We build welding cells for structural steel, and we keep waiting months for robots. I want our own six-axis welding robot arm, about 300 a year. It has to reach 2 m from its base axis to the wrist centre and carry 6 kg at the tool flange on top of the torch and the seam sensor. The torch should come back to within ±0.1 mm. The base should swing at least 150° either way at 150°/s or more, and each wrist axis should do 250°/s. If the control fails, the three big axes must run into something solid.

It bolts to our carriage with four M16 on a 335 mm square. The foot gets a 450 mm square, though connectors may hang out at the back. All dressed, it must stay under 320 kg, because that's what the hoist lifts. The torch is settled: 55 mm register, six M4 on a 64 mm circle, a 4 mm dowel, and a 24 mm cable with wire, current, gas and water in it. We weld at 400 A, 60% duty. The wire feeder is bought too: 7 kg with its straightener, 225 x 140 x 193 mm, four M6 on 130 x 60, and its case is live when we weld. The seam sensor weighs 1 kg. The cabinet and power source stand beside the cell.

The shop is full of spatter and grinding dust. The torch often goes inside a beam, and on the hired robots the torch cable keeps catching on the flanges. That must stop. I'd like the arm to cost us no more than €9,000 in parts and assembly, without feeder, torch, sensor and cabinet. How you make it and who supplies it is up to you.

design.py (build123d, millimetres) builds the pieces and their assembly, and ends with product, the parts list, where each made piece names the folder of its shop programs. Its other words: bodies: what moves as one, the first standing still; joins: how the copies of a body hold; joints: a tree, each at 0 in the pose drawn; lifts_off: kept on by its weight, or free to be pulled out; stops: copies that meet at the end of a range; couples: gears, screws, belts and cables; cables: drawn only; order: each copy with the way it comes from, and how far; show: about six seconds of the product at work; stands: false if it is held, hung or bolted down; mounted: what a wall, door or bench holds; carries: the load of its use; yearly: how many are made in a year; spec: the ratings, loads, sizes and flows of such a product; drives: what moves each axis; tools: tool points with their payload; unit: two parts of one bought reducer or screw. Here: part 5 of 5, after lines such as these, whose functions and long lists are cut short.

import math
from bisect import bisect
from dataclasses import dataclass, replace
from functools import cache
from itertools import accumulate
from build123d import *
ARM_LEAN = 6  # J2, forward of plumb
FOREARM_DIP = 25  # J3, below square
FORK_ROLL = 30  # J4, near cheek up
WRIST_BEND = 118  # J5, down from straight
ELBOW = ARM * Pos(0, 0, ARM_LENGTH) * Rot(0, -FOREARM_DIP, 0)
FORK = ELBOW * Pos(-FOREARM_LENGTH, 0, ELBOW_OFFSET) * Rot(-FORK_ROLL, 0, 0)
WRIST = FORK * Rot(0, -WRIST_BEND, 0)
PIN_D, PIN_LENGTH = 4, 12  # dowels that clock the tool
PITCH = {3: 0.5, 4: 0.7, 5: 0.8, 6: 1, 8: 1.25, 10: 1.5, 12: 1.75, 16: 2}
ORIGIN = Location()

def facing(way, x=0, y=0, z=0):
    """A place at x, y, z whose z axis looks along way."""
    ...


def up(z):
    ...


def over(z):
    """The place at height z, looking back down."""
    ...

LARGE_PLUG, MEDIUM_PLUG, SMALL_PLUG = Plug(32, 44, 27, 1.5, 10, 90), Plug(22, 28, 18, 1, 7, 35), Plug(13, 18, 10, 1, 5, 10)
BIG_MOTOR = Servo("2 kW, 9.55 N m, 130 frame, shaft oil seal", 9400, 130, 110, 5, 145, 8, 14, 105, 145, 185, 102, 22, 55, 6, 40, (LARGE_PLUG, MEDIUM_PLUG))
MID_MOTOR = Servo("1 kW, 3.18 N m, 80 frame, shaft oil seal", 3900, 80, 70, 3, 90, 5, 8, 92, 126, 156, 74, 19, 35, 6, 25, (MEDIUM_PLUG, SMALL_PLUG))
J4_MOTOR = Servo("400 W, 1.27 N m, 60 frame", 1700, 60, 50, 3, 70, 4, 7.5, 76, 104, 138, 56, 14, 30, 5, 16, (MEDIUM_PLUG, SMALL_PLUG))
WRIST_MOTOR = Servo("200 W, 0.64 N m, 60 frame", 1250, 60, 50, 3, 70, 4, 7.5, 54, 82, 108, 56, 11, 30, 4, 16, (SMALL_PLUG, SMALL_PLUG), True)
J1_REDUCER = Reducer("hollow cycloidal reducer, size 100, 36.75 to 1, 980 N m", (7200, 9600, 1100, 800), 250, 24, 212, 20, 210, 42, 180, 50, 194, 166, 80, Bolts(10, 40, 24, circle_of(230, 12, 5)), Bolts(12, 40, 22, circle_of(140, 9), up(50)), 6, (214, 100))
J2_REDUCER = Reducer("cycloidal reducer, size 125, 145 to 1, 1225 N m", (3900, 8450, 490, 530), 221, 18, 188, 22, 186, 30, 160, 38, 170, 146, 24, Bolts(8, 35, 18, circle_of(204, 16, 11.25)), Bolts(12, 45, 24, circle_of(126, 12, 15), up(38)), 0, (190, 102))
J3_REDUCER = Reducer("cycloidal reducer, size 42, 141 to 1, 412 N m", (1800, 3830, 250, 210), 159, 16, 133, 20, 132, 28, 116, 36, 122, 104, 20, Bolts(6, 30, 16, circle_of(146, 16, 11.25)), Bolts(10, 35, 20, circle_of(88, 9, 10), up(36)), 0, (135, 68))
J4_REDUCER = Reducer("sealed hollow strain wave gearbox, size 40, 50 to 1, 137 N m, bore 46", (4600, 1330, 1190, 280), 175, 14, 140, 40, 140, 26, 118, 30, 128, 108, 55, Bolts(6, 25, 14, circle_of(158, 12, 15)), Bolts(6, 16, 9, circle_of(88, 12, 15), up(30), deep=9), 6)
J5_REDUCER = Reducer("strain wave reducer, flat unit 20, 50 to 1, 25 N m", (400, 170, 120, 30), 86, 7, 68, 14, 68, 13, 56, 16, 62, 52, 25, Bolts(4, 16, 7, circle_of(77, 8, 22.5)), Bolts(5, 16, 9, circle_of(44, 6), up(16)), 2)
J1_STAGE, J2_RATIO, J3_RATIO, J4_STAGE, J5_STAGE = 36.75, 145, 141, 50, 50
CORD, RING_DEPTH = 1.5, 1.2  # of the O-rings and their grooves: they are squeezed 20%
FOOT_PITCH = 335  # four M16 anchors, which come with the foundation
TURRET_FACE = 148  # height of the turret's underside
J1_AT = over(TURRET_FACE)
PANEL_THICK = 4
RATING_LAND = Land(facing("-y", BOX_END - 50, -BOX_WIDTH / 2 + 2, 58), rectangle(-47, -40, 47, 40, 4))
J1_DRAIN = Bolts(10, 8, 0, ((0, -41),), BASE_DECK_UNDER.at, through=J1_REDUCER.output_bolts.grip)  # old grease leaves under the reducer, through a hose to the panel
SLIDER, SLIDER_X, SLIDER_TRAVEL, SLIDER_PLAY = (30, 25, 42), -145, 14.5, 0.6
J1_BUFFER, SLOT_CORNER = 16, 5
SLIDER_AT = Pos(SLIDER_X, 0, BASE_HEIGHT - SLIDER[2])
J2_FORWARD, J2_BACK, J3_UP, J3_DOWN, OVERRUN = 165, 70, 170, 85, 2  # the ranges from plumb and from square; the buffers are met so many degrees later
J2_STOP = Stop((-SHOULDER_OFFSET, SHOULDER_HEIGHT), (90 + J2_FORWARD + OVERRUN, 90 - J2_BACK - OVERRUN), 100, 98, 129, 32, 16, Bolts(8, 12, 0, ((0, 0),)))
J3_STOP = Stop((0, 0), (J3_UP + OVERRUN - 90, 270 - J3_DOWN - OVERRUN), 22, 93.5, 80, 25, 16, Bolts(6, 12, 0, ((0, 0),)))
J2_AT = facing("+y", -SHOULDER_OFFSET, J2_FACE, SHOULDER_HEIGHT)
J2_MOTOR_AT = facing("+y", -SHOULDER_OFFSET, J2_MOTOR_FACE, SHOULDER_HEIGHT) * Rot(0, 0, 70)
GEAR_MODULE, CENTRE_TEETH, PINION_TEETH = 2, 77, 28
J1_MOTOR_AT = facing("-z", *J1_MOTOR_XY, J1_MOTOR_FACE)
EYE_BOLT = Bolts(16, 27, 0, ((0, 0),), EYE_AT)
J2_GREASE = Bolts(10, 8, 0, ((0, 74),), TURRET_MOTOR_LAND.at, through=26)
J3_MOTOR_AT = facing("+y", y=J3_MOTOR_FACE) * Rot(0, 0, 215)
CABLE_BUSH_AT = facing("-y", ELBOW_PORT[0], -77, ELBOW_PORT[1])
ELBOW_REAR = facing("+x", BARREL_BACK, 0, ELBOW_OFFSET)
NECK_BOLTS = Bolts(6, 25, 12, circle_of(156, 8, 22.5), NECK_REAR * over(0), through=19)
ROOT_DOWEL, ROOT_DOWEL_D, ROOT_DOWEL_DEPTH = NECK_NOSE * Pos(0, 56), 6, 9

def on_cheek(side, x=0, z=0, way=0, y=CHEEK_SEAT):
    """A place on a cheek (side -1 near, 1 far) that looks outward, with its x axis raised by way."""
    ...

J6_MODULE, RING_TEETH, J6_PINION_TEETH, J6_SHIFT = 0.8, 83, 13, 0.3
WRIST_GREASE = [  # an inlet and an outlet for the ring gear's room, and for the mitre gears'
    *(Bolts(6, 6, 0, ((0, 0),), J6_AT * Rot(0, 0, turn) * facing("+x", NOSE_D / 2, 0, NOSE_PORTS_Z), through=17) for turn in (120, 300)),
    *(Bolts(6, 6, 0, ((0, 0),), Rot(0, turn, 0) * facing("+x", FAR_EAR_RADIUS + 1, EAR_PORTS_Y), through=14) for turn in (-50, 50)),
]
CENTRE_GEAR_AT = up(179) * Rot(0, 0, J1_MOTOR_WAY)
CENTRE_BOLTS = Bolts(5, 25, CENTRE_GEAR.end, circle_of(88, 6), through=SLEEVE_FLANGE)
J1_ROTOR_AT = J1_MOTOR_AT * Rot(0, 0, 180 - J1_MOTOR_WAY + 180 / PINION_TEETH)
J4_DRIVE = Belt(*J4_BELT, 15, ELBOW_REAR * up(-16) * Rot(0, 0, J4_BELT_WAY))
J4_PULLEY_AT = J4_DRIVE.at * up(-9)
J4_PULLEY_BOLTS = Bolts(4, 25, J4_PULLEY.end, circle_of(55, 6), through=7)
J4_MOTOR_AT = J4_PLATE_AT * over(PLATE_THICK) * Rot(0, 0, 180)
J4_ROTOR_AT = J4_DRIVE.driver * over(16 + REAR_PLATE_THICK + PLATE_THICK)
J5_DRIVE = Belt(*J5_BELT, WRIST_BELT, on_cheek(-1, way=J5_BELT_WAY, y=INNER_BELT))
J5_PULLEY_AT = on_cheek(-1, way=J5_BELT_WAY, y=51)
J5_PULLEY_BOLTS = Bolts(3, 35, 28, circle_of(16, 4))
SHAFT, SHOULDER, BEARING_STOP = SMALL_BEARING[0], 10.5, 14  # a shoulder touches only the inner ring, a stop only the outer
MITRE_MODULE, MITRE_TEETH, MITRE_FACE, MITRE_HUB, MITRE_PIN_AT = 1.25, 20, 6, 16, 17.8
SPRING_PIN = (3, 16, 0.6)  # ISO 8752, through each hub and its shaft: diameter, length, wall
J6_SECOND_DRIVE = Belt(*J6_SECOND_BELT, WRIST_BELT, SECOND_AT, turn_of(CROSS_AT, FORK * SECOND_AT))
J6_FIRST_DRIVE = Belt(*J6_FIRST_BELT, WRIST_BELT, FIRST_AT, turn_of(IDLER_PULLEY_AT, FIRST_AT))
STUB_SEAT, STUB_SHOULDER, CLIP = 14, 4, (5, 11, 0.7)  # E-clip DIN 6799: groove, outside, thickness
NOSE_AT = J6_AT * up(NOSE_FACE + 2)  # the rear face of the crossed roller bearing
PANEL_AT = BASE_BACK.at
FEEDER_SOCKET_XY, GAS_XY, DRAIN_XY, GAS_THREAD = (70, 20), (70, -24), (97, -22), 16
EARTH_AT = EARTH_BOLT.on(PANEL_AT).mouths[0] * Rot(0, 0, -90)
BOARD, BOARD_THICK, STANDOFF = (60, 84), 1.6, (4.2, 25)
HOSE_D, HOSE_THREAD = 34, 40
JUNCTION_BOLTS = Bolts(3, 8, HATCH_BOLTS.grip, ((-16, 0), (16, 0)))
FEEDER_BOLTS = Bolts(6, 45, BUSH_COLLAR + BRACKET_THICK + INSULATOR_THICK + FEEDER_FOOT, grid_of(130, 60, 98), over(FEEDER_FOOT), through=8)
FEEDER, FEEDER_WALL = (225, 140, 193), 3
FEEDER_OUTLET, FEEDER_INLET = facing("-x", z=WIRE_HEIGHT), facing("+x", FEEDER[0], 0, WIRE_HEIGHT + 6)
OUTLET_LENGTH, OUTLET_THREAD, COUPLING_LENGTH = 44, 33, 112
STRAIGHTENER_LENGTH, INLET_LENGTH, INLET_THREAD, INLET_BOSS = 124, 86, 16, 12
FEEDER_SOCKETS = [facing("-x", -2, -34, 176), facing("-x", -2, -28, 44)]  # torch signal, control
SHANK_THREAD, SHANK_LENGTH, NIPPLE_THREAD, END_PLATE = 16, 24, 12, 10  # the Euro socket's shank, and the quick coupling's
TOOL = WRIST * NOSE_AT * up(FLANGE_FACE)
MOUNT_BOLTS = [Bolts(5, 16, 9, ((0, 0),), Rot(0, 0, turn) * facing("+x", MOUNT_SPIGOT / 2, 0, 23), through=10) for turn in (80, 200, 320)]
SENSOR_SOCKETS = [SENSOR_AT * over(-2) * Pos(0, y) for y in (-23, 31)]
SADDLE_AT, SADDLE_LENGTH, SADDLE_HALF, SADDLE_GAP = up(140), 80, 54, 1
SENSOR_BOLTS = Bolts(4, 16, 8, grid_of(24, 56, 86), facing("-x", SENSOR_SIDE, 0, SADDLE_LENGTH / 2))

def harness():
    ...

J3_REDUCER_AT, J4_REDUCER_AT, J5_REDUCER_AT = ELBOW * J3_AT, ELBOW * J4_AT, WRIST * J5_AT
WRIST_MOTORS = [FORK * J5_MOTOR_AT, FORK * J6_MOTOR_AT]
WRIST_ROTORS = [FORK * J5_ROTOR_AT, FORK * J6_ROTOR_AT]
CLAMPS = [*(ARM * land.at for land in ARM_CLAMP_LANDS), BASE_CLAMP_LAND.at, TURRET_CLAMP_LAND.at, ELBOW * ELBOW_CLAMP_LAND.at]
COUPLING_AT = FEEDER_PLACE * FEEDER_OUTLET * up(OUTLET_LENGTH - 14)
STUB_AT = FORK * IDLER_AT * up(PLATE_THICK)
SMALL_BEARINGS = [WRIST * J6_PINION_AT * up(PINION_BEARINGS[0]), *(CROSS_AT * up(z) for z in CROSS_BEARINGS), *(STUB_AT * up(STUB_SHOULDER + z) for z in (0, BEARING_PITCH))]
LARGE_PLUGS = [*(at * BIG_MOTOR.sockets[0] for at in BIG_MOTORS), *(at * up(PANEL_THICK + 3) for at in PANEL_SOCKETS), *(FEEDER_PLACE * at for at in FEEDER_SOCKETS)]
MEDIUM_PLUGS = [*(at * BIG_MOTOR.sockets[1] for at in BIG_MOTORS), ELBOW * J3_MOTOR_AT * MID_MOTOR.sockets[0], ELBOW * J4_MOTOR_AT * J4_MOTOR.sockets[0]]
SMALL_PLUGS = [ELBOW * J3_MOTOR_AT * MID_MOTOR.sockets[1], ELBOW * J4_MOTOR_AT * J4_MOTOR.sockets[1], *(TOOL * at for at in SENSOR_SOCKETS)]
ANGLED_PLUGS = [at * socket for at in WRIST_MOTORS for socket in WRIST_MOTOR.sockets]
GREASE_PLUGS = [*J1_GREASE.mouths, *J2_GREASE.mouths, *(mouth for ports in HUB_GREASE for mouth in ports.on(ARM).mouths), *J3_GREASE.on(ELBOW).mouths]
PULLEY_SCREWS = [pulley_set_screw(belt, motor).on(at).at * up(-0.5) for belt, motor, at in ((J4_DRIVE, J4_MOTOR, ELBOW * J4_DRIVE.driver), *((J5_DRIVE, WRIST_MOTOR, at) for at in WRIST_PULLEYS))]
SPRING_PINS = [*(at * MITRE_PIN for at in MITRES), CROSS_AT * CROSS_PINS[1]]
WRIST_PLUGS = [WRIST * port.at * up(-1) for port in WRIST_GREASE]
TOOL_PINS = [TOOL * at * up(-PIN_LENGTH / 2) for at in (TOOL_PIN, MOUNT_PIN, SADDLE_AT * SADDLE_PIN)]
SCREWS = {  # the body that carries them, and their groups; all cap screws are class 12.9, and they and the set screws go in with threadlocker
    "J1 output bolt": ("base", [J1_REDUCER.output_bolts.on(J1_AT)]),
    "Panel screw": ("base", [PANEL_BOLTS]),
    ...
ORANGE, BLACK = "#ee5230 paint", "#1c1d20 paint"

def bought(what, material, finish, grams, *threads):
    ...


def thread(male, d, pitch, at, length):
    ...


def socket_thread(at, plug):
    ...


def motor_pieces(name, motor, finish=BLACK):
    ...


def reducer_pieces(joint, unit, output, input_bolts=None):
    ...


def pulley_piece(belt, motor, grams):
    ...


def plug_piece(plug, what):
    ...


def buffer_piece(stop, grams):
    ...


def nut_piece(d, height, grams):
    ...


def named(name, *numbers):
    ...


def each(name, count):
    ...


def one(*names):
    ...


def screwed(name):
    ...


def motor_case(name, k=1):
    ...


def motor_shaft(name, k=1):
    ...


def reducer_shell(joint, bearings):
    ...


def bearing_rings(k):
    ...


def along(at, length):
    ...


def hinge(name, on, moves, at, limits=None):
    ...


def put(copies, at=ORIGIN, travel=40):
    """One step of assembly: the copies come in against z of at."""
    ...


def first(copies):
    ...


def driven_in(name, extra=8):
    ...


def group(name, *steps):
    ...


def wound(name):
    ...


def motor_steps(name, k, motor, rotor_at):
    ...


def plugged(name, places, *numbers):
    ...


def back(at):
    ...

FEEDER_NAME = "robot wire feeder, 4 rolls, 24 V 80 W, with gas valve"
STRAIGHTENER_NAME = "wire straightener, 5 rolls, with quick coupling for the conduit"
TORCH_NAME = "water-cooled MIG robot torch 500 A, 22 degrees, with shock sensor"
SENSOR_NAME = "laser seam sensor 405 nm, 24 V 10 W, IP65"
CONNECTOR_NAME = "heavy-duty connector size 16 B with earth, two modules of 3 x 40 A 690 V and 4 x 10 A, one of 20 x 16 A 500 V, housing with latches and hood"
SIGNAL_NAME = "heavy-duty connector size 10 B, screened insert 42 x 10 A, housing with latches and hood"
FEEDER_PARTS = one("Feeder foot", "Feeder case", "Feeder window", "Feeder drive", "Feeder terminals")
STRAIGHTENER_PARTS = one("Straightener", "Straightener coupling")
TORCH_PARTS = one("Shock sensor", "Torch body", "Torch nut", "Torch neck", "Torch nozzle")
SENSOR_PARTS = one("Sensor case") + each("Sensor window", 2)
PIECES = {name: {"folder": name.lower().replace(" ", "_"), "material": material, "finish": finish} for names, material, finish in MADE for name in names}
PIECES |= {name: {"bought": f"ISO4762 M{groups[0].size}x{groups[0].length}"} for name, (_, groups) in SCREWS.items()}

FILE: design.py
PIECES |= motor_pieces("Large motor", BIG_MOTOR) | motor_pieces("J3 motor", MID_MOTOR) | motor_pieces("J4 motor", J4_MOTOR, "aluminium") | motor_pieces("Wrist motor", WRIST_MOTOR, "aluminium")
PIECES |= reducer_pieces("J1", J1_REDUCER, "carrier", CENTRE_BOLTS) | reducer_pieces("J2", J2_REDUCER, "carrier") | reducer_pieces("J3", J3_REDUCER, "carrier")
PIECES |= reducer_pieces("J4", J4_REDUCER, "output", J4_PULLEY_BOLTS) | reducer_pieces("J5", J5_REDUCER, "output", J5_PULLEY_BOLTS)
PIECES |= {name: bought(belt.name, "rubber", "black rubber", 0.017 * belt.teeth * belt.width) | {"flexible": True} for name, belt in (("J4 belt", J4_DRIVE), ("J5 belt", J5_DRIVE), ("J6 first belt", J6_FIRST_DRIVE), ("J6 second belt", J6_SECOND_DRIVE))}
PIECES |= {
    "J4 motor pulley": pulley_piece(J4_DRIVE, J4_MOTOR, 58),
    "Wrist motor pulley": pulley_piece(J5_DRIVE, WRIST_MOTOR, 18),
    "Mitre gear": bought(f"mitre gear, module {MITRE_MODULE}, {MITRE_TEETH} teeth, bore {SHAFT}, cross hole {SPRING_PIN[0]}, hardened, lapped in pairs", "steel", "steel", 22),
    "Pulley set screw": {"bought": "ISO4026 M4x5"},
    "Spring pin": bought("slotted spring pin ISO 8752 3 x 16, heavy duty, 6.32 kN", "spring steel", "blackened steel", 0.5) | {"flexible": True},
    "Tool dowel": {"bought": f"ISO2338 {PIN_D}x{PIN_LENGTH}"},
    "Pinion bearing inner ring": {"bought": "BEARING 698"},
    "Pinion bearing outer ring": {"bought": "BEARING 698"},
    "Small bearing inner ring": {"bought": "BEARING 688"},
    "Small bearing outer ring": {"bought": "BEARING 688"},
    "Large motor ring": {"bought": f"ORING {BIG_MOTOR.pilot}x{CORD}"},
    "J3 motor ring": {"bought": f"ORING {MID_MOTOR.pilot}x{CORD}"},
    "Pinion circlip": bought("bore circlip without lugs, type SB 19, groove 19.6 x 1.1", "spring steel", "blackened steel", 0.5) | {"flexible": True},
    "Earth lug": bought("bare ring terminal 2.5 mm2, M4", "copper, tinned", "tin", 1.2),
    "Insulating bush": bought("insulating shoulder bush M6, 6.2 x 8.8 x 16, collar 18 x 3", "PA6-GF30", "black plastic", 1.6),
    "Bolt cap": bought("push-on insulating cap for an M6 socket head", "rubber EPDM", "black rubber", 1.5),
    "Stud boot": bought("insulating boot for a 70 mm2 cable terminal", "rubber EPDM", "black rubber", 12),
    "Idler clip": {"bought": f"DIN6799 {CLIP[0]}"},
    "Root dowel": {"bought": f"ISO2338 {ROOT_DOWEL_D}x16"},
    "Standoff": {"bought": f"STANDOFF M3x{STANDOFF[1]}"},
    "Support bearing inner ring": bought("sealed ball bearing 61810-2RS, 50 x 65 x 7, 6.1 kN", "bearing steel", "ground steel", 27),
    "Support bearing outer ring": bought("sealed ball bearing 61810-2RS, 50 x 65 x 7, 6.1 kN", "bearing steel", "ground steel", 24),
    "J6 bearing inner ring": bought("crossed roller bearing 50 x 80 x 13, split outer ring, 20.9 kN", "bearing steel", "ground steel", 113),
    "J6 bearing outer ring": bought("crossed roller bearing 50 x 80 x 13, split outer ring, 20.9 kN", "bearing steel", "ground steel", 157),
    "Tube seal": bought("rotary shaft seal 60 x 80 x 8, type A, nbr", "rubber NBR", "black rubber", 39),
    "Flange seal": bought("rotary shaft seal 72 x 82 x 5, type A, nbr", "rubber NBR", "black rubber", 12),
    "Wrist seal": bought("rotary shaft seal 32 x 42 x 4, type A, nbr", "rubber NBR", "black rubber", 4),
    "Wrist grease plug": bought("hexagon socket screw plug M6 x 6, coated with thread sealant", "steel", "zinc steel", 1, thread(True, 6, PITCH[6], ORIGIN, -WRIST_GREASE[0].length)),
    "Grease plug": bought("hexagon socket screw plug M10 x 1.5 x 8, coated with thread sealant", "steel", "zinc steel", 4, thread(True, 10, PITCH[10], ORIGIN, -J2_GREASE.length)),
    "Lifting eye": bought("eye bolt DIN580 M16, 700 kg, steel C15E, zinc-plated", "steel", "zinc steel", 273, thread(True, 16, PITCH[16], ORIGIN, -EYE_BOLT.length)),
    "J1 buffer": bought(f"buffer block {J1_BUFFER} x {J1_BUFFER} x {SLIDER[2]}, polyurethane 90 Shore A", "rubber", "black rubber", 12),
    "Bumper": buffer_piece(J2_STOP, 34),
    "J3 bumper": buffer_piece(J3_STOP, 19),
    "Blanking plug": bought("blanking plug for a 30 mm hole", "rubber EPDM", "black rubber", 7),
    "Cable bush": bought("rubber grommet bush for a 34 mm hole, 35 x 29 x 12", "rubber EPDM", "black rubber", 4),
    "Harness clamp": bought("pipe clamp DIN3015, bore 40", "PA6", "black plastic", 70),
    "Connector housing": bought(CONNECTOR_NAME, "aluminium", "light grey paint", 250),
    "Connector hood": bought(CONNECTOR_NAME, "aluminium", "grey paint", 310),
    "Signal housing": bought(SIGNAL_NAME, "aluminium", "light grey paint", 190),
    "Signal hood": bought(SIGNAL_NAME, "aluminium", "grey paint", 240),
    "Panel socket": bought("circular panel socket M27, 12 poles, 60 V 5 A", "zinc alloy", "nickel", 45, thread(True, LARGE_PLUG.thread, 1.5, ORIGIN, PANEL_THICK + 3 + LARGE_PLUG.stub)),
    "Socket nut": nut_piece(LARGE_PLUG.thread, 3, 7),
    "Gas union": bought("push-in bulkhead union M16, 8 mm tube, 10 bar", "brass", "nickel", 36, thread(True, GAS_THREAD, 1.5, ORIGIN, -14)),
    "Gas union nut": nut_piece(GAS_THREAD, 5, 7),
    "Drain nipple": bought("push-in stud fitting M10, 8 mm tube, coated with thread sealant", "brass", "nickel", 14, thread(True, J1_DRAIN.size, J1_DRAIN.pitch, ORIGIN, -J1_DRAIN.length)),
    "Drain plug": bought("blanking plug for an 8 mm push-in fitting", "PA6", "black plastic", 2),
    "Hose fitting": bought("conduit fitting M40 x 1.5, for 34 mm corrugated hose", "PA6", "black plastic", 40, thread(True, HOSE_THREAD, 1.5, ORIGIN, -13)),
    "Hose fitting nut": nut_piece(HOSE_THREAD, 6, 24),
    "Junction block": bought("cable splitter, moulded on 2 cables and 8 leads, 400 V 16 A a core", "PA6", "black plastic", 90, JUNCTION_BOLTS.threads),
    "Large plug": plug_piece(LARGE_PLUG, "500 V 30 A"),
    "Medium plug": plug_piece(MEDIUM_PLUG, "400 V 16 A"),
    "Small plug": plug_piece(SMALL_PLUG, "250 V 6 A"),
    "Angled plug": plug_piece(SMALL_PLUG, "angled, 250 V 6 A"),
    "Feeder foot": bought(FEEDER_NAME, "PA6", "#38434c paint", 600),
    "Feeder case": bought(FEEDER_NAME, "steel", "#3b4c6c paint", 2100, FEEDER_BOLTS.threads, thread(False, INLET_THREAD, 1.5, FEEDER_INLET, -INLET_BOSS), *(socket_thread(at, LARGE_PLUG) for at in FEEDER_SOCKETS)),
    "Feeder window": bought(FEEDER_NAME, "PC", "clear", 38),
    "Feeder drive": bought(FEEDER_NAME, "aluminium", "aluminium", 3000, thread(False, SHANK_THREAD, 1.5, FEEDER_OUTLET * over(-FEEDER_WALL), SHANK_LENGTH - FEEDER_WALL)),
    "Feeder terminals": bought(FEEDER_NAME, "brass", "brass", 520, thread(True, OUTLET_THREAD, 2, FEEDER_OUTLET * up(OUTLET_LENGTH), -14), thread(True, SHANK_THREAD, 1.5, FEEDER_OUTLET, -SHANK_LENGTH)),
    "Straightener": bought(STRAIGHTENER_NAME, "steel", "#b5ae82 paint", 700, thread(True, INLET_THREAD, 1.5, FEEDER_INLET, -INLET_BOSS), thread(False, NIPPLE_THREAD, 1, FEEDER_INLET * up(STRAIGHTENER_LENGTH), -END_PLATE)),
    "Straightener coupling": bought(STRAIGHTENER_NAME, "steel", "nickel", 140, thread(True, NIPPLE_THREAD, 1, ORIGIN, -END_PLATE)),
    "Torch coupling": bought("Euro plug of the torch cable, 500 A, with two water tails", "PA6", "black plastic", 320, thread(False, OUTLET_THREAD, 2, ORIGIN, 14)),
    "Torch coupling nut": bought("Euro plug of the torch cable, 500 A, with two water tails", "brass", "brass", 55),
    "Torch mount": bought("insulating torch flange for a hollow wrist, with steel inserts", "PA6-GF30", "black plastic", 130, *(bolts.threads for bolts in MOUNT_BOLTS)),
    "Shock sensor": bought(TORCH_NAME, "aluminium", BLACK, 650),
    "Torch body": bought(TORCH_NAME, "aluminium", "#2c2e33 paint", 700),
    "Torch nut": bought(TORCH_NAME, "PA6", "#b8404c plastic", 60),
    "Torch neck": bought(TORCH_NAME, "brass", "brass", 750),
    "Torch nozzle": bought(TORCH_NAME, "copper", "nickel", 110),
    "Sensor case": bought(SENSOR_NAME, "aluminium", "#62676a paint", 950, SENSOR_BOLTS.on(SADDLE_AT).threads, *(socket_thread(at, SMALL_PLUG) for at in SENSOR_SOCKETS)),
    "Sensor window": bought(SENSOR_NAME, "glass", "clear", 3),
}

BODIES = {
    "base": one("Base"),
    "J1 stop": one("J1 stop slider"),
    "turret": one("Turret", "Tube seal", "J1 case ring", "J2 case ring", "Zero block", "Tube cap", "Hose bracket", "Hose fitting", "Hose fitting nut", "Socket bracket") + reducer_shell("J1", 2) + reducer_shell("J2", 2)
    + motor_case("Large motor", 1) + motor_case("Large motor", 2) + each("Large motor ring", 2) + named("Panel socket", 2) + named("Socket nut", 2) + named("Large plug", 1, 2, 4) + named("Medium plug", 1, 2) + named("Grease plug", 1, 2)
    + each("Lifting eye", 2) + each("Bumper", 2) + named("Harness clamp", 4),
    "arm": one("Lower arm", "J2 reducer carrier", "J3 reducer carrier", "J2 output ring", "J3 output ring", "J3 stop block") + each("Blanking plug", 2) + each("Harness clamp", 2) + named("Grease plug", 3, 4, 5, 6),
    "elbow": one("Elbow housing", "J3 case ring", "J3 motor ring", "Rear plate", "Belt cover", "Guard tube", "Lead guide", "Stud boot", "Motor plate", "J4 belt", "Cable bush", "Hatch", "Junction block", "Feeder bracket", "Insulator", "Torch coupling", "Torch coupling nut") + FEEDER_PARTS + STRAIGHTENER_PARTS + reducer_shell("J3", 2) + reducer_shell("J4", 1)
    + motor_case("J3 motor") + motor_case("J4 motor") + each("Insulating bush", 4) + named("Large plug", 5, 6) + named("Medium plug", 3, 4) + named("Small plug", 1, 2) + named("Grease plug", 7) + each("Bolt cap", 4) + each("J3 bumper", 2) + named("Harness clamp", 5),
    "forearm": one("J4 reducer output", "J4 hub", "Forearm neck", "Spigot ring", "Cable liner", "Root dowel", "Fork", "Fork bulkhead", "Near cover", "Far cover", "J5 cap", "J5 reducer output", "J6 cartridge", "Cartridge shim", "Support bearing inner ring", "Idler plate", "Idler stub", "Idler clip", "J5 belt", "J6 first belt", "J6 second belt")
    + each("Cover gasket", 2) + named("Motor plate", 2, 3) + motor_case("Wrist motor", 1) + motor_case("Wrist motor", 2) + each("Angled plug", 4) + named("Small bearing outer ring", 2, 3) + named("Small bearing inner ring", 4, 5) + named("Spacer", 4),
    "wrist": one("Wrist body", "Pinion circlip", "Support bearing outer ring", "Bearing housing", "Bearing cap", "J6 bearing outer ring", "Flange seal", "Wrist seal", "Small bearing outer ring", "Pinion bearing outer ring") + reducer_shell("J5", 1) + each("Wrist grease plug", 4),
    "flange": one("Tool flange", "Ring gear", "J6 bearing inner ring", "Wrist bush", "Torch mount", "Sensor bracket", "Clamp cap") + TORCH_PARTS + SENSOR_PARTS + each("Tool dowel", 3) + named("Small plug", 3, 4),
    "J1 input": one("J1 reducer input", "Centre gear"),
    "J1 rotor": motor_shaft("Large motor", 1) + one("J1 pinion", "End washer"),
    "J2 rotor": motor_shaft("Large motor", 2) + one("J2 reducer input"),
    "J3 rotor": motor_shaft("J3 motor") + one("J3 reducer input"),
    "J4 input": one("J4 reducer input", "J4 pulley"),
    "J4 rotor": motor_shaft("J4 motor") + one("J4 motor pulley", "Pulley set screw"),
    "J5 input": one("J5 reducer input", "J5 pulley"),
    "J5 rotor": motor_shaft("Wrist motor", 1) + named("Wrist motor pulley", 1) + named("Pulley set screw", 2),
    "J6 pinion": one("J6 pinion", "Small bearing inner ring", "Pinion bearing inner ring") + named("Mitre gear", 2) + named("Spring pin", 2) + named("Spacer", 1, 2),
    "J6 cross shaft": one("Cross shaft", "Cup pulley", "Mitre gear") + named("Spring pin", 1, 3) + named("Small bearing inner ring", 2, 3) + named("Spacer", 3),
    "J6 idler": one("Idler") + named("Small bearing outer ring", 4, 5),
    "J6 rotor": motor_shaft("Wrist motor", 2) + named("Wrist motor pulley", 2) + named("Pulley set screw", 3),
}
for screw_name, (screw_body, _) in SCREWS.items():
    BODIES[screw_body] += screwed(screw_name)

PRESSED = [
    ("Cable tube-1", "Base-1"), ("Tube seal-1", "Turret-1"), ("Flange seal-1", "Bearing cap-1"), ("Wrist bush-1", "Tool flange-1"), ("Idler stub-1", "Idler plate-1"), ("Root dowel-1", "Forearm neck-1"),
    ("Support bearing outer ring-1", "Wrist body-1"), ("Wrist seal-1", "Wrist body-1"), ("Cable bush-1", "Elbow housing-1"),
    *((copy, "Connector panel-1") for copy in each("Standoff", 4)),
    *((copy, "Lower arm-1") for copy in each("Blanking plug", 2)),
    ("Spigot ring-1", "Forearm neck-1"), ("Cable liner-1", "Spigot ring-1"), ("Tube cap-1", "Turret-1"), ("Drain plug-1", "Gas union-2"), ("Stud boot-1", "Feeder terminals-1"),
    *zip(each("Bolt cap", 4), screwed("Feeder bolt")),
    *zip(named("Small bearing outer ring", 2, 3, 4, 5), one("J6 cartridge", "J6 cartridge", "Idler", "Idler")),
    *zip(each("Spring pin", 3), one("Cross shaft", "J6 pinion", "Cross shaft")),
    *zip(each("Spring pin", 3), each("Mitre gear", 2) + one("Cup pulley")),
    *zip(each("Tool dowel", 3), one("Tool flange", "Torch mount", "Torch body")),
]
GLUED = [("Feeder window-1", "Feeder case-1"), ("Panel gasket-1", "Base-1"), ("Fork bulkhead-1", "Fork-1"), *((copy, "Base-1") for copy in each("J1 buffer", 2)), *((copy, "Fork-1") for copy in each("Cover gasket", 2))]
GLUED += [*((copy, "Wrist body-1") for copy in one("Small bearing outer ring", "Pinion bearing outer ring")), ("Support bearing inner ring-1", "J6 cartridge-1")]  # medium-strength retaining compound

J5_SIDE, J6_SIDE, NOSE, AFT = FORK * on_cheek(-1), FORK * on_cheek(1), WRIST * NOSE_AT, ELBOW * ELBOW_REAR
ORDER = [
    group("J1 reducer", first(reducer_shell("J1", 2) + one("J1 reducer carrier", "J1 reducer input")), put("Centre gear"), driven_in("Centre gear screw"), put("J1 case ring"), put("J1 output ring", J1_AT)),
    group("foot", first("Base"), put(each("J1 buffer", 2), ORIGIN, 50), put("J1 stop slider", ORIGIN, 50)),
    group(
        "turret", first("Turret"), put("Tube seal", J1_AT, 90), put("@J1 reducer", J1_AT, 90), driven_in("J1 case bolt", 30), driven_in("J1 stop dog"),
        *(put(named("Bumper", k + 1), seat, 20) for k, seat in enumerate(J2_STOP.seats)), put(each("Lifting eye", 2), ORIGIN, 30),
    ),

    group(
        "pedestal", {"put": ["@foot"]}, put("@turret", ORIGIN, 90), driven_in("J1 output bolt", 60), put("Cable tube", J1_AT, 230), put("Tube cap"),
        put("Drain nipple", J1_AT, 20), put(named("Harness clamp", 3), J1_AT, 70), driven_in("Base clamp screw"),
    ),
    {"put": ["@pedestal"]},
    group("J1 motor", *motor_steps("Large motor", 1, BIG_MOTOR, J1_ROTOR_AT), put("Large motor ring", J1_AT, 60), put("J1 pinion", J1_AT, 60), put("End washer", J1_AT), driven_in("J1 end screw")),
    put("@J1 motor", ORIGIN, 90), driven_in("J1 motor bolt"),
    group("J2 reducer", first(reducer_shell("J2", 2) + one("J2 reducer carrier", "J2 reducer input")), put("J2 case ring", back(J2_AT), 110), put("J2 output ring", J2_AT)),
    put("@J2 reducer", J2_AT, 170), driven_in("J2 case bolt"),
    group("J2 motor", *motor_steps("Large motor", 2, BIG_MOTOR, J2_MOTOR_AT), put(named("Large motor ring", 2), J2_AT, 60)),
    put("@J2 motor", back(J2_AT), 220), driven_in("J2 motor bolt"), driven_in("J2 end screw", 60),
    put("Lower arm", J2_AT, 60), driven_in("J2 output bolt", 60),
    put("J3 stop block", back(J2_AT)), driven_in("Stop block screw"),
    put(each("Blanking plug", 2), back(J2_AT), 15),
    group("J3 reducer", first(reducer_shell("J3", 2) + one("J3 reducer carrier", "J3 reducer input")), put("J3 case ring", back(J2_AT), 80), put("J3 output ring", J2_AT)),
    group("J3 motor", *motor_steps("J3 motor", 1, MID_MOTOR, ELBOW * J3_MOTOR_AT), put("J3 motor ring", J2_AT)),
    group("J4 reducer", first(reducer_shell("J4", 1) + one("J4 reducer output", "J4 reducer input")), put("J4 pulley", AFT), driven_in("J4 pulley screw")),
    group("J4 motor", *motor_steps("J4 motor", 1, J4_MOTOR, ELBOW * J4_ROTOR_AT), put("Motor plate", back(AFT)), driven_in("J4 motor screw"), put("J4 motor pulley", back(AFT)), put("Pulley set screw", PULLEY_SCREWS[0], 12)),
    group("hatch", first("Hatch"), put("Junction block", back(J2_AT), 20), driven_in("Junction screw")),
    group(
        "elbow", first("Elbow housing"), put("Cable bush", ELBOW * CABLE_BUSH_AT, 60), put("@J3 reducer", J2_AT, 140), driven_in("J3 case bolt"), put("@J3 motor", back(J2_AT), 160), driven_in("J3 motor bolt"), driven_in("J3 end screw", 60),
        put("@J4 reducer", J4_REDUCER_AT, 130), driven_in("J4 case bolt", 30), put("J4 hub", J4_REDUCER_AT), driven_in("J4 output bolt"),
        {"put": one("Rear plate"), "path": [along(AFT, 15), along(ELBOW, 250)]}, driven_in("Rear plate screw"), put("@J4 motor", AFT, 60), wound("J4 belt"), driven_in("J4 plate screw"),
        put("Belt cover", AFT), driven_in("Belt cover screw"), put("Guard tube", AFT, 140), put("Lead guide", AFT), driven_in("Guard screw"),
        *(put(named("J3 bumper", k + 1), ELBOW * seat, 20) for k, seat in enumerate(J3_STOP.seats)),
        put("@hatch", J2_AT), driven_in("Hatch screw"),
    ),
    put("@elbow", back(J2_AT), 60), driven_in("J3 output bolt", 60),
    {"put": named("Medium plug", 3), "path": [along(MEDIUM_PLUGS[2], 8), [0, -80, 0]]}, *plugged("Grease plug", GREASE_PLUGS, *range(1, 8)),
    group("nose cap", first("Bearing cap"), put("Flange seal", NOSE, 12)),
    group("tool flange", first("Tool flange"), put("Wrist bush", back(NOSE), 60), put("Tool dowel", TOOL, 15)),  # both are pressed into the bare flange, so that no bearing takes the force
    group("J6 output", first("Bearing housing"), put(one("J6 bearing inner ring", "J6 bearing outer ring"), NOSE), put("@nose cap", NOSE), put("@tool flange", NOSE, 60), put("Ring gear", back(NOSE)), driven_in("Ring gear screw")),
    group("J6 pinion", first("J6 pinion"), put(one("Pinion bearing inner ring", "Pinion bearing outer ring"), back(NOSE), 55), put(named("Spacer", 2), back(NOSE), 50), put(bearing_rings(1), back(NOSE)), put(named("Spacer", 1), back(NOSE))),
    group(
        "wrist", first("Wrist body"), put(named("Mitre gear", 2), J6_SIDE), put("@J6 pinion", NOSE, 70), put("Pinion circlip", NOSE, 20), put(named("Spring pin", 2), J6_SIDE, 25),
        put("Wrist seal", NOSE, 20), put("@J6 output", NOSE), driven_in("Nose screw"), *plugged("Wrist grease plug", WRIST_PLUGS, 1, 2, 3, 4), put(one("Support bearing inner ring", "Support bearing outer ring"), J6_SIDE, 15),
        put(reducer_shell("J5", 1) + one("J5 reducer output", "J5 reducer input"), J5_SIDE), driven_in("J5 case bolt"),
    ),
    group(
        "cartridge", first("J6 cartridge"), put(bearing_rings(2), back(J6_SIDE), 30), put(named("Spacer", 3), J6_SIDE, 30), put(bearing_rings(3), J6_SIDE, 15), put("Cross shaft", J6_SIDE, 50),
        put("Mitre gear", back(J6_SIDE), 25), put("Spring pin", SPRING_PINS[0], 40), put("Cartridge shim", back(J6_SIDE)),
    ),
    group("idler pulley", first("Idler"), put(bearing_rings(4), back(J6_SIDE), 15), put(named("Spacer", 4), J6_SIDE, 30), put(bearing_rings(5), J6_SIDE, 15)),
    group("idler", first("Idler plate"), put("Idler stub", J6_SIDE, 15), put("@idler pulley", J6_SIDE), put("Idler clip", STUB_AT * facing("-x"), 12)),
    *(
        group(f"{joint} motor", *motor_steps("Wrist motor", k, WRIST_MOTOR, WRIST_ROTORS[k - 1]), put(named("Motor plate", k + 1), side), driven_in(f"{joint} motor screw"), put(named("Wrist motor pulley", k), side), put(named("Pulley set screw", k + 1), PULLEY_SCREWS[k], 12))
        for joint, k, side in (("J5", 1, J5_SIDE), ("J6", 2, J6_SIDE))
    ),
    put("Forearm neck", J4_REDUCER_AT),
    *({"put": named("Neck bolt", k + 1), "path": [along(mouth, 30), along(FORK * NECK_BOLTS.at * Rot(0, 0, 90 * ((k + 1) // 2)) * facing("+x"), 40)]} for k, mouth in enumerate(NECK_BOLTS.on(FORK).mouths)),
    put("Spigot ring", J4_REDUCER_AT, 15), put("Root dowel", J4_REDUCER_AT, 20), put("Fork", J4_REDUCER_AT), driven_in("Root bolt"),
    put("Fork bulkhead", J4_REDUCER_AT, 60), put("Cable liner", J4_REDUCER_AT, 490),
    put("@wrist", J4_REDUCER_AT, 200), put("J5 cap", J5_SIDE), driven_in("J5 output bolt"), driven_in("J5 cap screw"), put("J5 pulley", J5_SIDE), driven_in("J5 pulley screw"),
    put("@cartridge", J6_SIDE, 50), driven_in("Cartridge screw"), put("Cup pulley", J6_SIDE, 30), put(named("Spring pin", 3), SPRING_PINS[2], 22),
    put("@J5 motor", J5_SIDE, 140), driven_in("J5 plate screw"), put("@J6 motor", J6_SIDE, 140), put("@idler", J6_SIDE), driven_in("J6 plate screw"),
    *plugged("Small plug", SMALL_PLUGS, 1, 2), *plugged("Angled plug", ANGLED_PLUGS, 1, 2, 3, 4), wound("J5 belt"), wound("J6 second belt"), wound("J6 first belt"),
    put(named("Cover gasket", 1), J5_SIDE), put("Near cover", J5_SIDE), driven_in("Near cover screw"), put(named("Cover gasket", 2), J6_SIDE), put("Far cover", J6_SIDE), driven_in("Far cover screw"),
    put("Harness clamp", CLAMPS[0], 90), put(named("Clamp screw", 1, 2), CLAMPS[0], 90), put(named("Harness clamp", 2), CLAMPS[1], 90), put(named("Clamp screw", 3, 4), CLAMPS[1], 90),
    put(named("Harness clamp", 4)), driven_in("Turret clamp screw"), put(named("Harness clamp", 5), ELBOW), driven_in("Elbow clamp screw"),
    group(
        "panel", first("Connector panel"), put("Earth lug", EARTH_AT, 10), driven_in("Earth screw"), put(each("Standoff", 4), PANEL_AT, 30), put("Battery board", back(PANEL_AT)), driven_in("Board screw"), put("Battery cover", PANEL_AT), driven_in("Battery screw"),
        *(put(one(f"{name} housing", f"{name} hood"), PANEL_AT) for name in ("Connector", "Signal")), driven_in("Connector screw"),
        put("Panel socket", back(PANEL_AT)), put("Socket nut", PANEL_AT), put(each("Gas union", 2), PANEL_AT), put(each("Gas union nut", 2), back(PANEL_AT)), put("Drain plug", PANEL_AT, 25),
    ),
    put("Panel gasket", PANEL_AT), put("@panel", PANEL_AT, 60), driven_in("Panel screw"), put("Rating plate", RATING_LAND.at, 15), driven_in("Rating plate screw"),
    put("Zero block", PANEL_AT), driven_in("Zero block screw"), put("Hose bracket"), driven_in("Hose bracket screw"), put("Hose fitting", PANEL_AT), put("Hose fitting nut", back(PANEL_AT), 15),
    put("Socket bracket", back(J2_AT), 70), driven_in("Socket bracket screw"), {"put": named("Panel socket", 2), "path": [[-19, 0, 0], [0, -60, 0]]}, put(named("Socket nut", 2), PANEL_AT),
    put("Feeder bracket", ELBOW), driven_in("Bracket bolt"), put("Insulator", ELBOW), put(FEEDER_PARTS, ELBOW), put(each("Insulating bush", 4), back(ELBOW), 20), driven_in("Feeder bolt"), put(each("Bolt cap", 4), back(ELBOW), 12),
    put(STRAIGHTENER_PARTS, AFT), put("Stud boot", back(AFT), 28),
    {"put": one("Torch coupling", "Torch coupling nut"), "path": [along(COUPLING_AT, 15), along(ELBOW, 120)]},
    put("Torch mount", TOOL), driven_in("Tool screw"), put(named("Tool dowel", 2), TOOL, 15), put(TORCH_PARTS, TOOL),
    *(put(named("Mount screw", k + 1), TOOL * bolts.at, 30) for k, bolts in enumerate(MOUNT_BOLTS)), put(named("Tool dowel", 3), TOOL_PINS[2], 15),
    put("Clamp cap", TOOL * facing("-x")), put("Sensor bracket", TOOL * facing("+x")), driven_in("Saddle screw", 30), put(SENSOR_PARTS, TOOL * facing("+x")), driven_in("Sensor screw"),
    *plugged("Large plug", LARGE_PLUGS, *range(1, 7)), *plugged("Medium plug", MEDIUM_PLUGS, 1, 2, 4), *plugged("Small plug", SMALL_PLUGS, 3, 4),
]

product = {
    "name": "Six-axis arc welding robot, 2 m reach, 6 kg",
    "yearly": 300,
    "pieces": PIECES,
    "bodies": BODIES,
    "joins": [[a, b, "press"] for a, b in PRESSED] + [["Clamp cap-1", "Torch body-1", "clamp"], ["Sensor bracket-1", "Torch body-1", "clamp"], *([a, b, "glue"] for a, b in GLUED)],
    "joints": [
        hinge("J1", "base", "turret", up(TURRET_FACE), (-175, 175)),
        hinge("J2", "turret", "arm", back(J2_AT), (-J2_BACK - ARM_LEAN, J2_FORWARD - ARM_LEAN)),  # 235 in all; further forward the arm would meet the base
        hinge("J3", "arm", "elbow", J3_REDUCER_AT, (FOREARM_DIP - J3_DOWN, FOREARM_DIP + J3_UP)),
        hinge("J4", "elbow", "forearm", J4_REDUCER_AT, (-150 - FORK_ROLL, 150 - FORK_ROLL)),  # the wrist axes are limited by the controller alone
        hinge("J5", "forearm", "wrist", FORK * facing("+y"), (WRIST_BEND - 130, WRIST_BEND + 105)),
        hinge("J6", "wrist", "flange", NOSE, (-220, 220)),
        {"name": "J1 stop", "type": "slide", "on": "base", "moves": "J1 stop", "at": list(SLIDER_AT.position), "axis": [0, 1, 0], "range": [-SLIDER_TRAVEL, SLIDER_TRAVEL], "lifts_off": True},  # rests in its slot; the dog pushes it along from 171 degrees of J1 on
        hinge("J1 input", "turret", "J1 input", CENTRE_GEAR_AT),
        hinge("J1 rotor", "turret", "J1 rotor", back(J1_MOTOR_AT)),
        hinge("J2 rotor", "turret", "J2 rotor", back(J2_MOTOR_AT)),
        hinge("J3 rotor", "elbow", "J3 rotor", ELBOW * J3_MOTOR_AT),
        hinge("J4 input", "elbow", "J4 input", back(ELBOW * J4_PULLEY_AT)),
        hinge("J4 rotor", "elbow", "J4 rotor", ELBOW * J4_MOTOR_AT),
        hinge("J5 input", "forearm", "J5 input", back(FORK * J5_PULLEY_AT)),
        hinge("J5 rotor", "forearm", "J5 rotor", back(WRIST_MOTORS[0])),
        hinge("J6 pinion", "wrist", "J6 pinion", SMALL_BEARINGS[0]),
        hinge("J6 cross shaft", "wrist", "J6 cross shaft", SMALL_BEARINGS[1]),  # its bearings sit in the fork, on the J5 axis; its angle counts from the wrist
        hinge("J6 idler", "forearm", "J6 idler", SMALL_BEARINGS[3]),
        hinge("J6 rotor", "forearm", "J6 rotor", WRIST_MOTORS[1]),
    ],
    "stops": [{"joint": "J1 stop", "at": side * SLIDER_TRAVEL, "between": ["J1 stop slider-1", buffer]} for side, buffer in zip((-1, 1), each("J1 buffer", 2))],
    "couples": [
        {"follows": "J1 input", "drive": "J1", "ratio": -J1_STAGE, "between": one("J1 reducer input", "J1 reducer case"), "unit": True},
        {"follows": "J1 rotor", "drive": "J1 input", "ratio": -CENTRE_TEETH / PINION_TEETH, "between": one("J1 pinion", "Centre gear")},
        {"follows": "J2 rotor", "drive": "J2", "ratio": J2_RATIO, "between": one("J2 reducer input", "J2 reducer carrier"), "unit": True},
        {"follows": "J3 rotor", "drive": "J3", "ratio": -J3_RATIO, "between": one("J3 reducer input", "J3 reducer carrier"), "unit": True},
        {"follows": "J4 input", "drive": "J4", "ratio": -J4_STAGE, "between": one("J4 reducer input", "J4 reducer output"), "unit": True},
        {"follows": "J4 rotor", "drive": "J4 input", "ratio": J4_DRIVE.ratio, "between": one("J4 motor pulley", "J4 pulley"), "belt": "J4 belt-1"},
        {"follows": "J5 input", "drive": "J5", "ratio": J5_STAGE + 1, "between": one("J5 reducer input", "J5 reducer case"), "unit": True},
        {"follows": "J5 rotor", "drive": "J5 input", "ratio": J5_DRIVE.ratio, "between": one("Wrist motor pulley", "J5 pulley"), "belt": "J5 belt-1"},
        {"follows": "J6 pinion", "drive": "J6", "ratio": -RING_TEETH / J6_PINION_TEETH, "between": one("J6 pinion", "Ring gear")},
        {"follows": "J6 cross shaft", "drive": "J6 pinion", "ratio": -1, "between": named("Mitre gear", 1, 2)},
        {"follows": "J6 idler", "drive": "J6 cross shaft", "ratio": J6_SECOND_DRIVE.ratio, "between": one("Idler", "Cup pulley"), "belt": "J6 second belt-1"},
        {"follows": "J6 rotor", "drive": "J6 idler", "ratio": J6_FIRST_DRIVE.ratio, "between": ["Wrist motor pulley-2", "Idler-1"], "belt": "J6 first belt-1"},
    ],
    # Rated torque is the motor's times ratio and efficiency: J1 9.55 x 101 x 0.8, J2 9.55 x 145 x 0.85, J3 3.18 x 141 x 0.85, J4 1.27 x 100 x 0.67.
    # The motors give three times that to speed up. Their amplifiers hold J1 to J3 to the peaks below, J5 to its reducer's rating, and J6 to that of its pinion's bearings.
    "drives": [
        {"joint": "J1", "by": ["Large motor stator-1", "Large motor rotor-1"], "rated": 770, "peak": 2000, "speed": 172, "brake": True},
        {"joint": "J2", "by": ["Large motor stator-2", "Large motor rotor-2"], "rated": 1177, "peak": 3000, "speed": 120, "brake": True},
        {"joint": "J3", "by": one("J3 motor stator", "J3 motor rotor"), "rated": 381, "peak": 980, "speed": 222, "brake": True},
        {"joint": "J4", "by": one("J4 motor stator", "J4 motor rotor"), "rated": 85, "peak": 250, "speed": 294, "brake": True},
        {"joint": "J5", "by": one("Wrist motor stator", "Wrist motor rotor"), "rated": 25, "peak": 56, "speed": 294, "brake": True},
        {"joint": "J6", "by": ["Wrist motor stator-2", "Wrist motor rotor-2"], "rated": 6, "peak": 11, "speed": 427, "brake": True, "with": "J5"},
    ],
    "tools": [{"on": "Tool flange-1", "at": [round(v, 1) for v in TOOL.position], "payload_kg": 6}],
    # The controller and the welding source stand in cabinets of their own and are left out.
    # Rails: six servo amplifiers, 3 x 220 V from the controller, through X1: J1 and J2 10 A (30 A peak) on 2.5 mm2, J3 5 A (15 A) on 1.5 mm2, J4 2.8 A (8.4 A), J5 and J6 1.6 A (4.8 A) on 0.75 mm2.
    # The cabinet fuses each rail, and each amplifier trips on overload. X1 has 40 A contacts for J1 and J2, and 16 A ones for J3 to J6 and their brakes; its earth contact leads to the panel and to an earth core in every motor cable.
    # Brakes: 24 V, 0.9 A at J1 and J2 and 0.4 A or less at the others, from the controller's brake relays, in each motor's power cable.
    # Encoders: 5 V, 0.15 A each, with their data through X2; the battery board backs them with 3.6 V, under 1 mA.
    # J1 and J2 have their own cables; J3 to J6 share one power and one signal cable as far as the junction block in the elbow, which is moulded on; each lead ends in its motor's plug.
    # Wire feeder, its gas valve and the shock sensor: 24 V, 5 A from the welding source, through X3. Welding current: 400 A at 60% on 70 mm2, with the cooling water, through the hose at the turret.
    # Seam sensor: 24 V, 0.4 A from the feeder's socket; its data go through the turret's socket to the vision computer.
    # The stop buttons on cabinet and pendant, and the shock sensor, cut the amplifiers and drop the brakes.
    "cables": harness(),
    "order": ORDER,
    "show": [
        {"move": {"J1": 25, "J2": 22, "J3": 8, "J4": -FORK_ROLL, "J5": 45, "J6": 60}, "seconds": 1.3},
        {"move": {"J1": 18, "J2": 30, "J3": 14, "J5": 38}, "seconds": 0.6},
        {"move": {"J1": -18, "J2": 30, "J3": 14, "J4": -45, "J5": 38, "J6": -60}, "seconds": 2.2, "steady": True},
        {"move": {"J1": -40, "J2": -15, "J3": 35, "J4": -100, "J5": 125, "J6": -170}, "seconds": 1.1},
        {"move": {"J1": 0, "J2": 0, "J3": 0, "J4": 0, "J5": 0, "J6": 0}, "seconds": 1.2},
    ],
    "stands": False,
    "mounted": one("Base"),
    "carries": [{"on": ["Feeder bracket-1"], "newtons": 150}, {"on": ["Tool flange-1"], "newtons": 60}],
    "spec": {"grams": 243000, "mates": [["Tool flange-1", "PCD 64"], ["Base-1", f"holes {FOOT_PITCH}"]]},
}
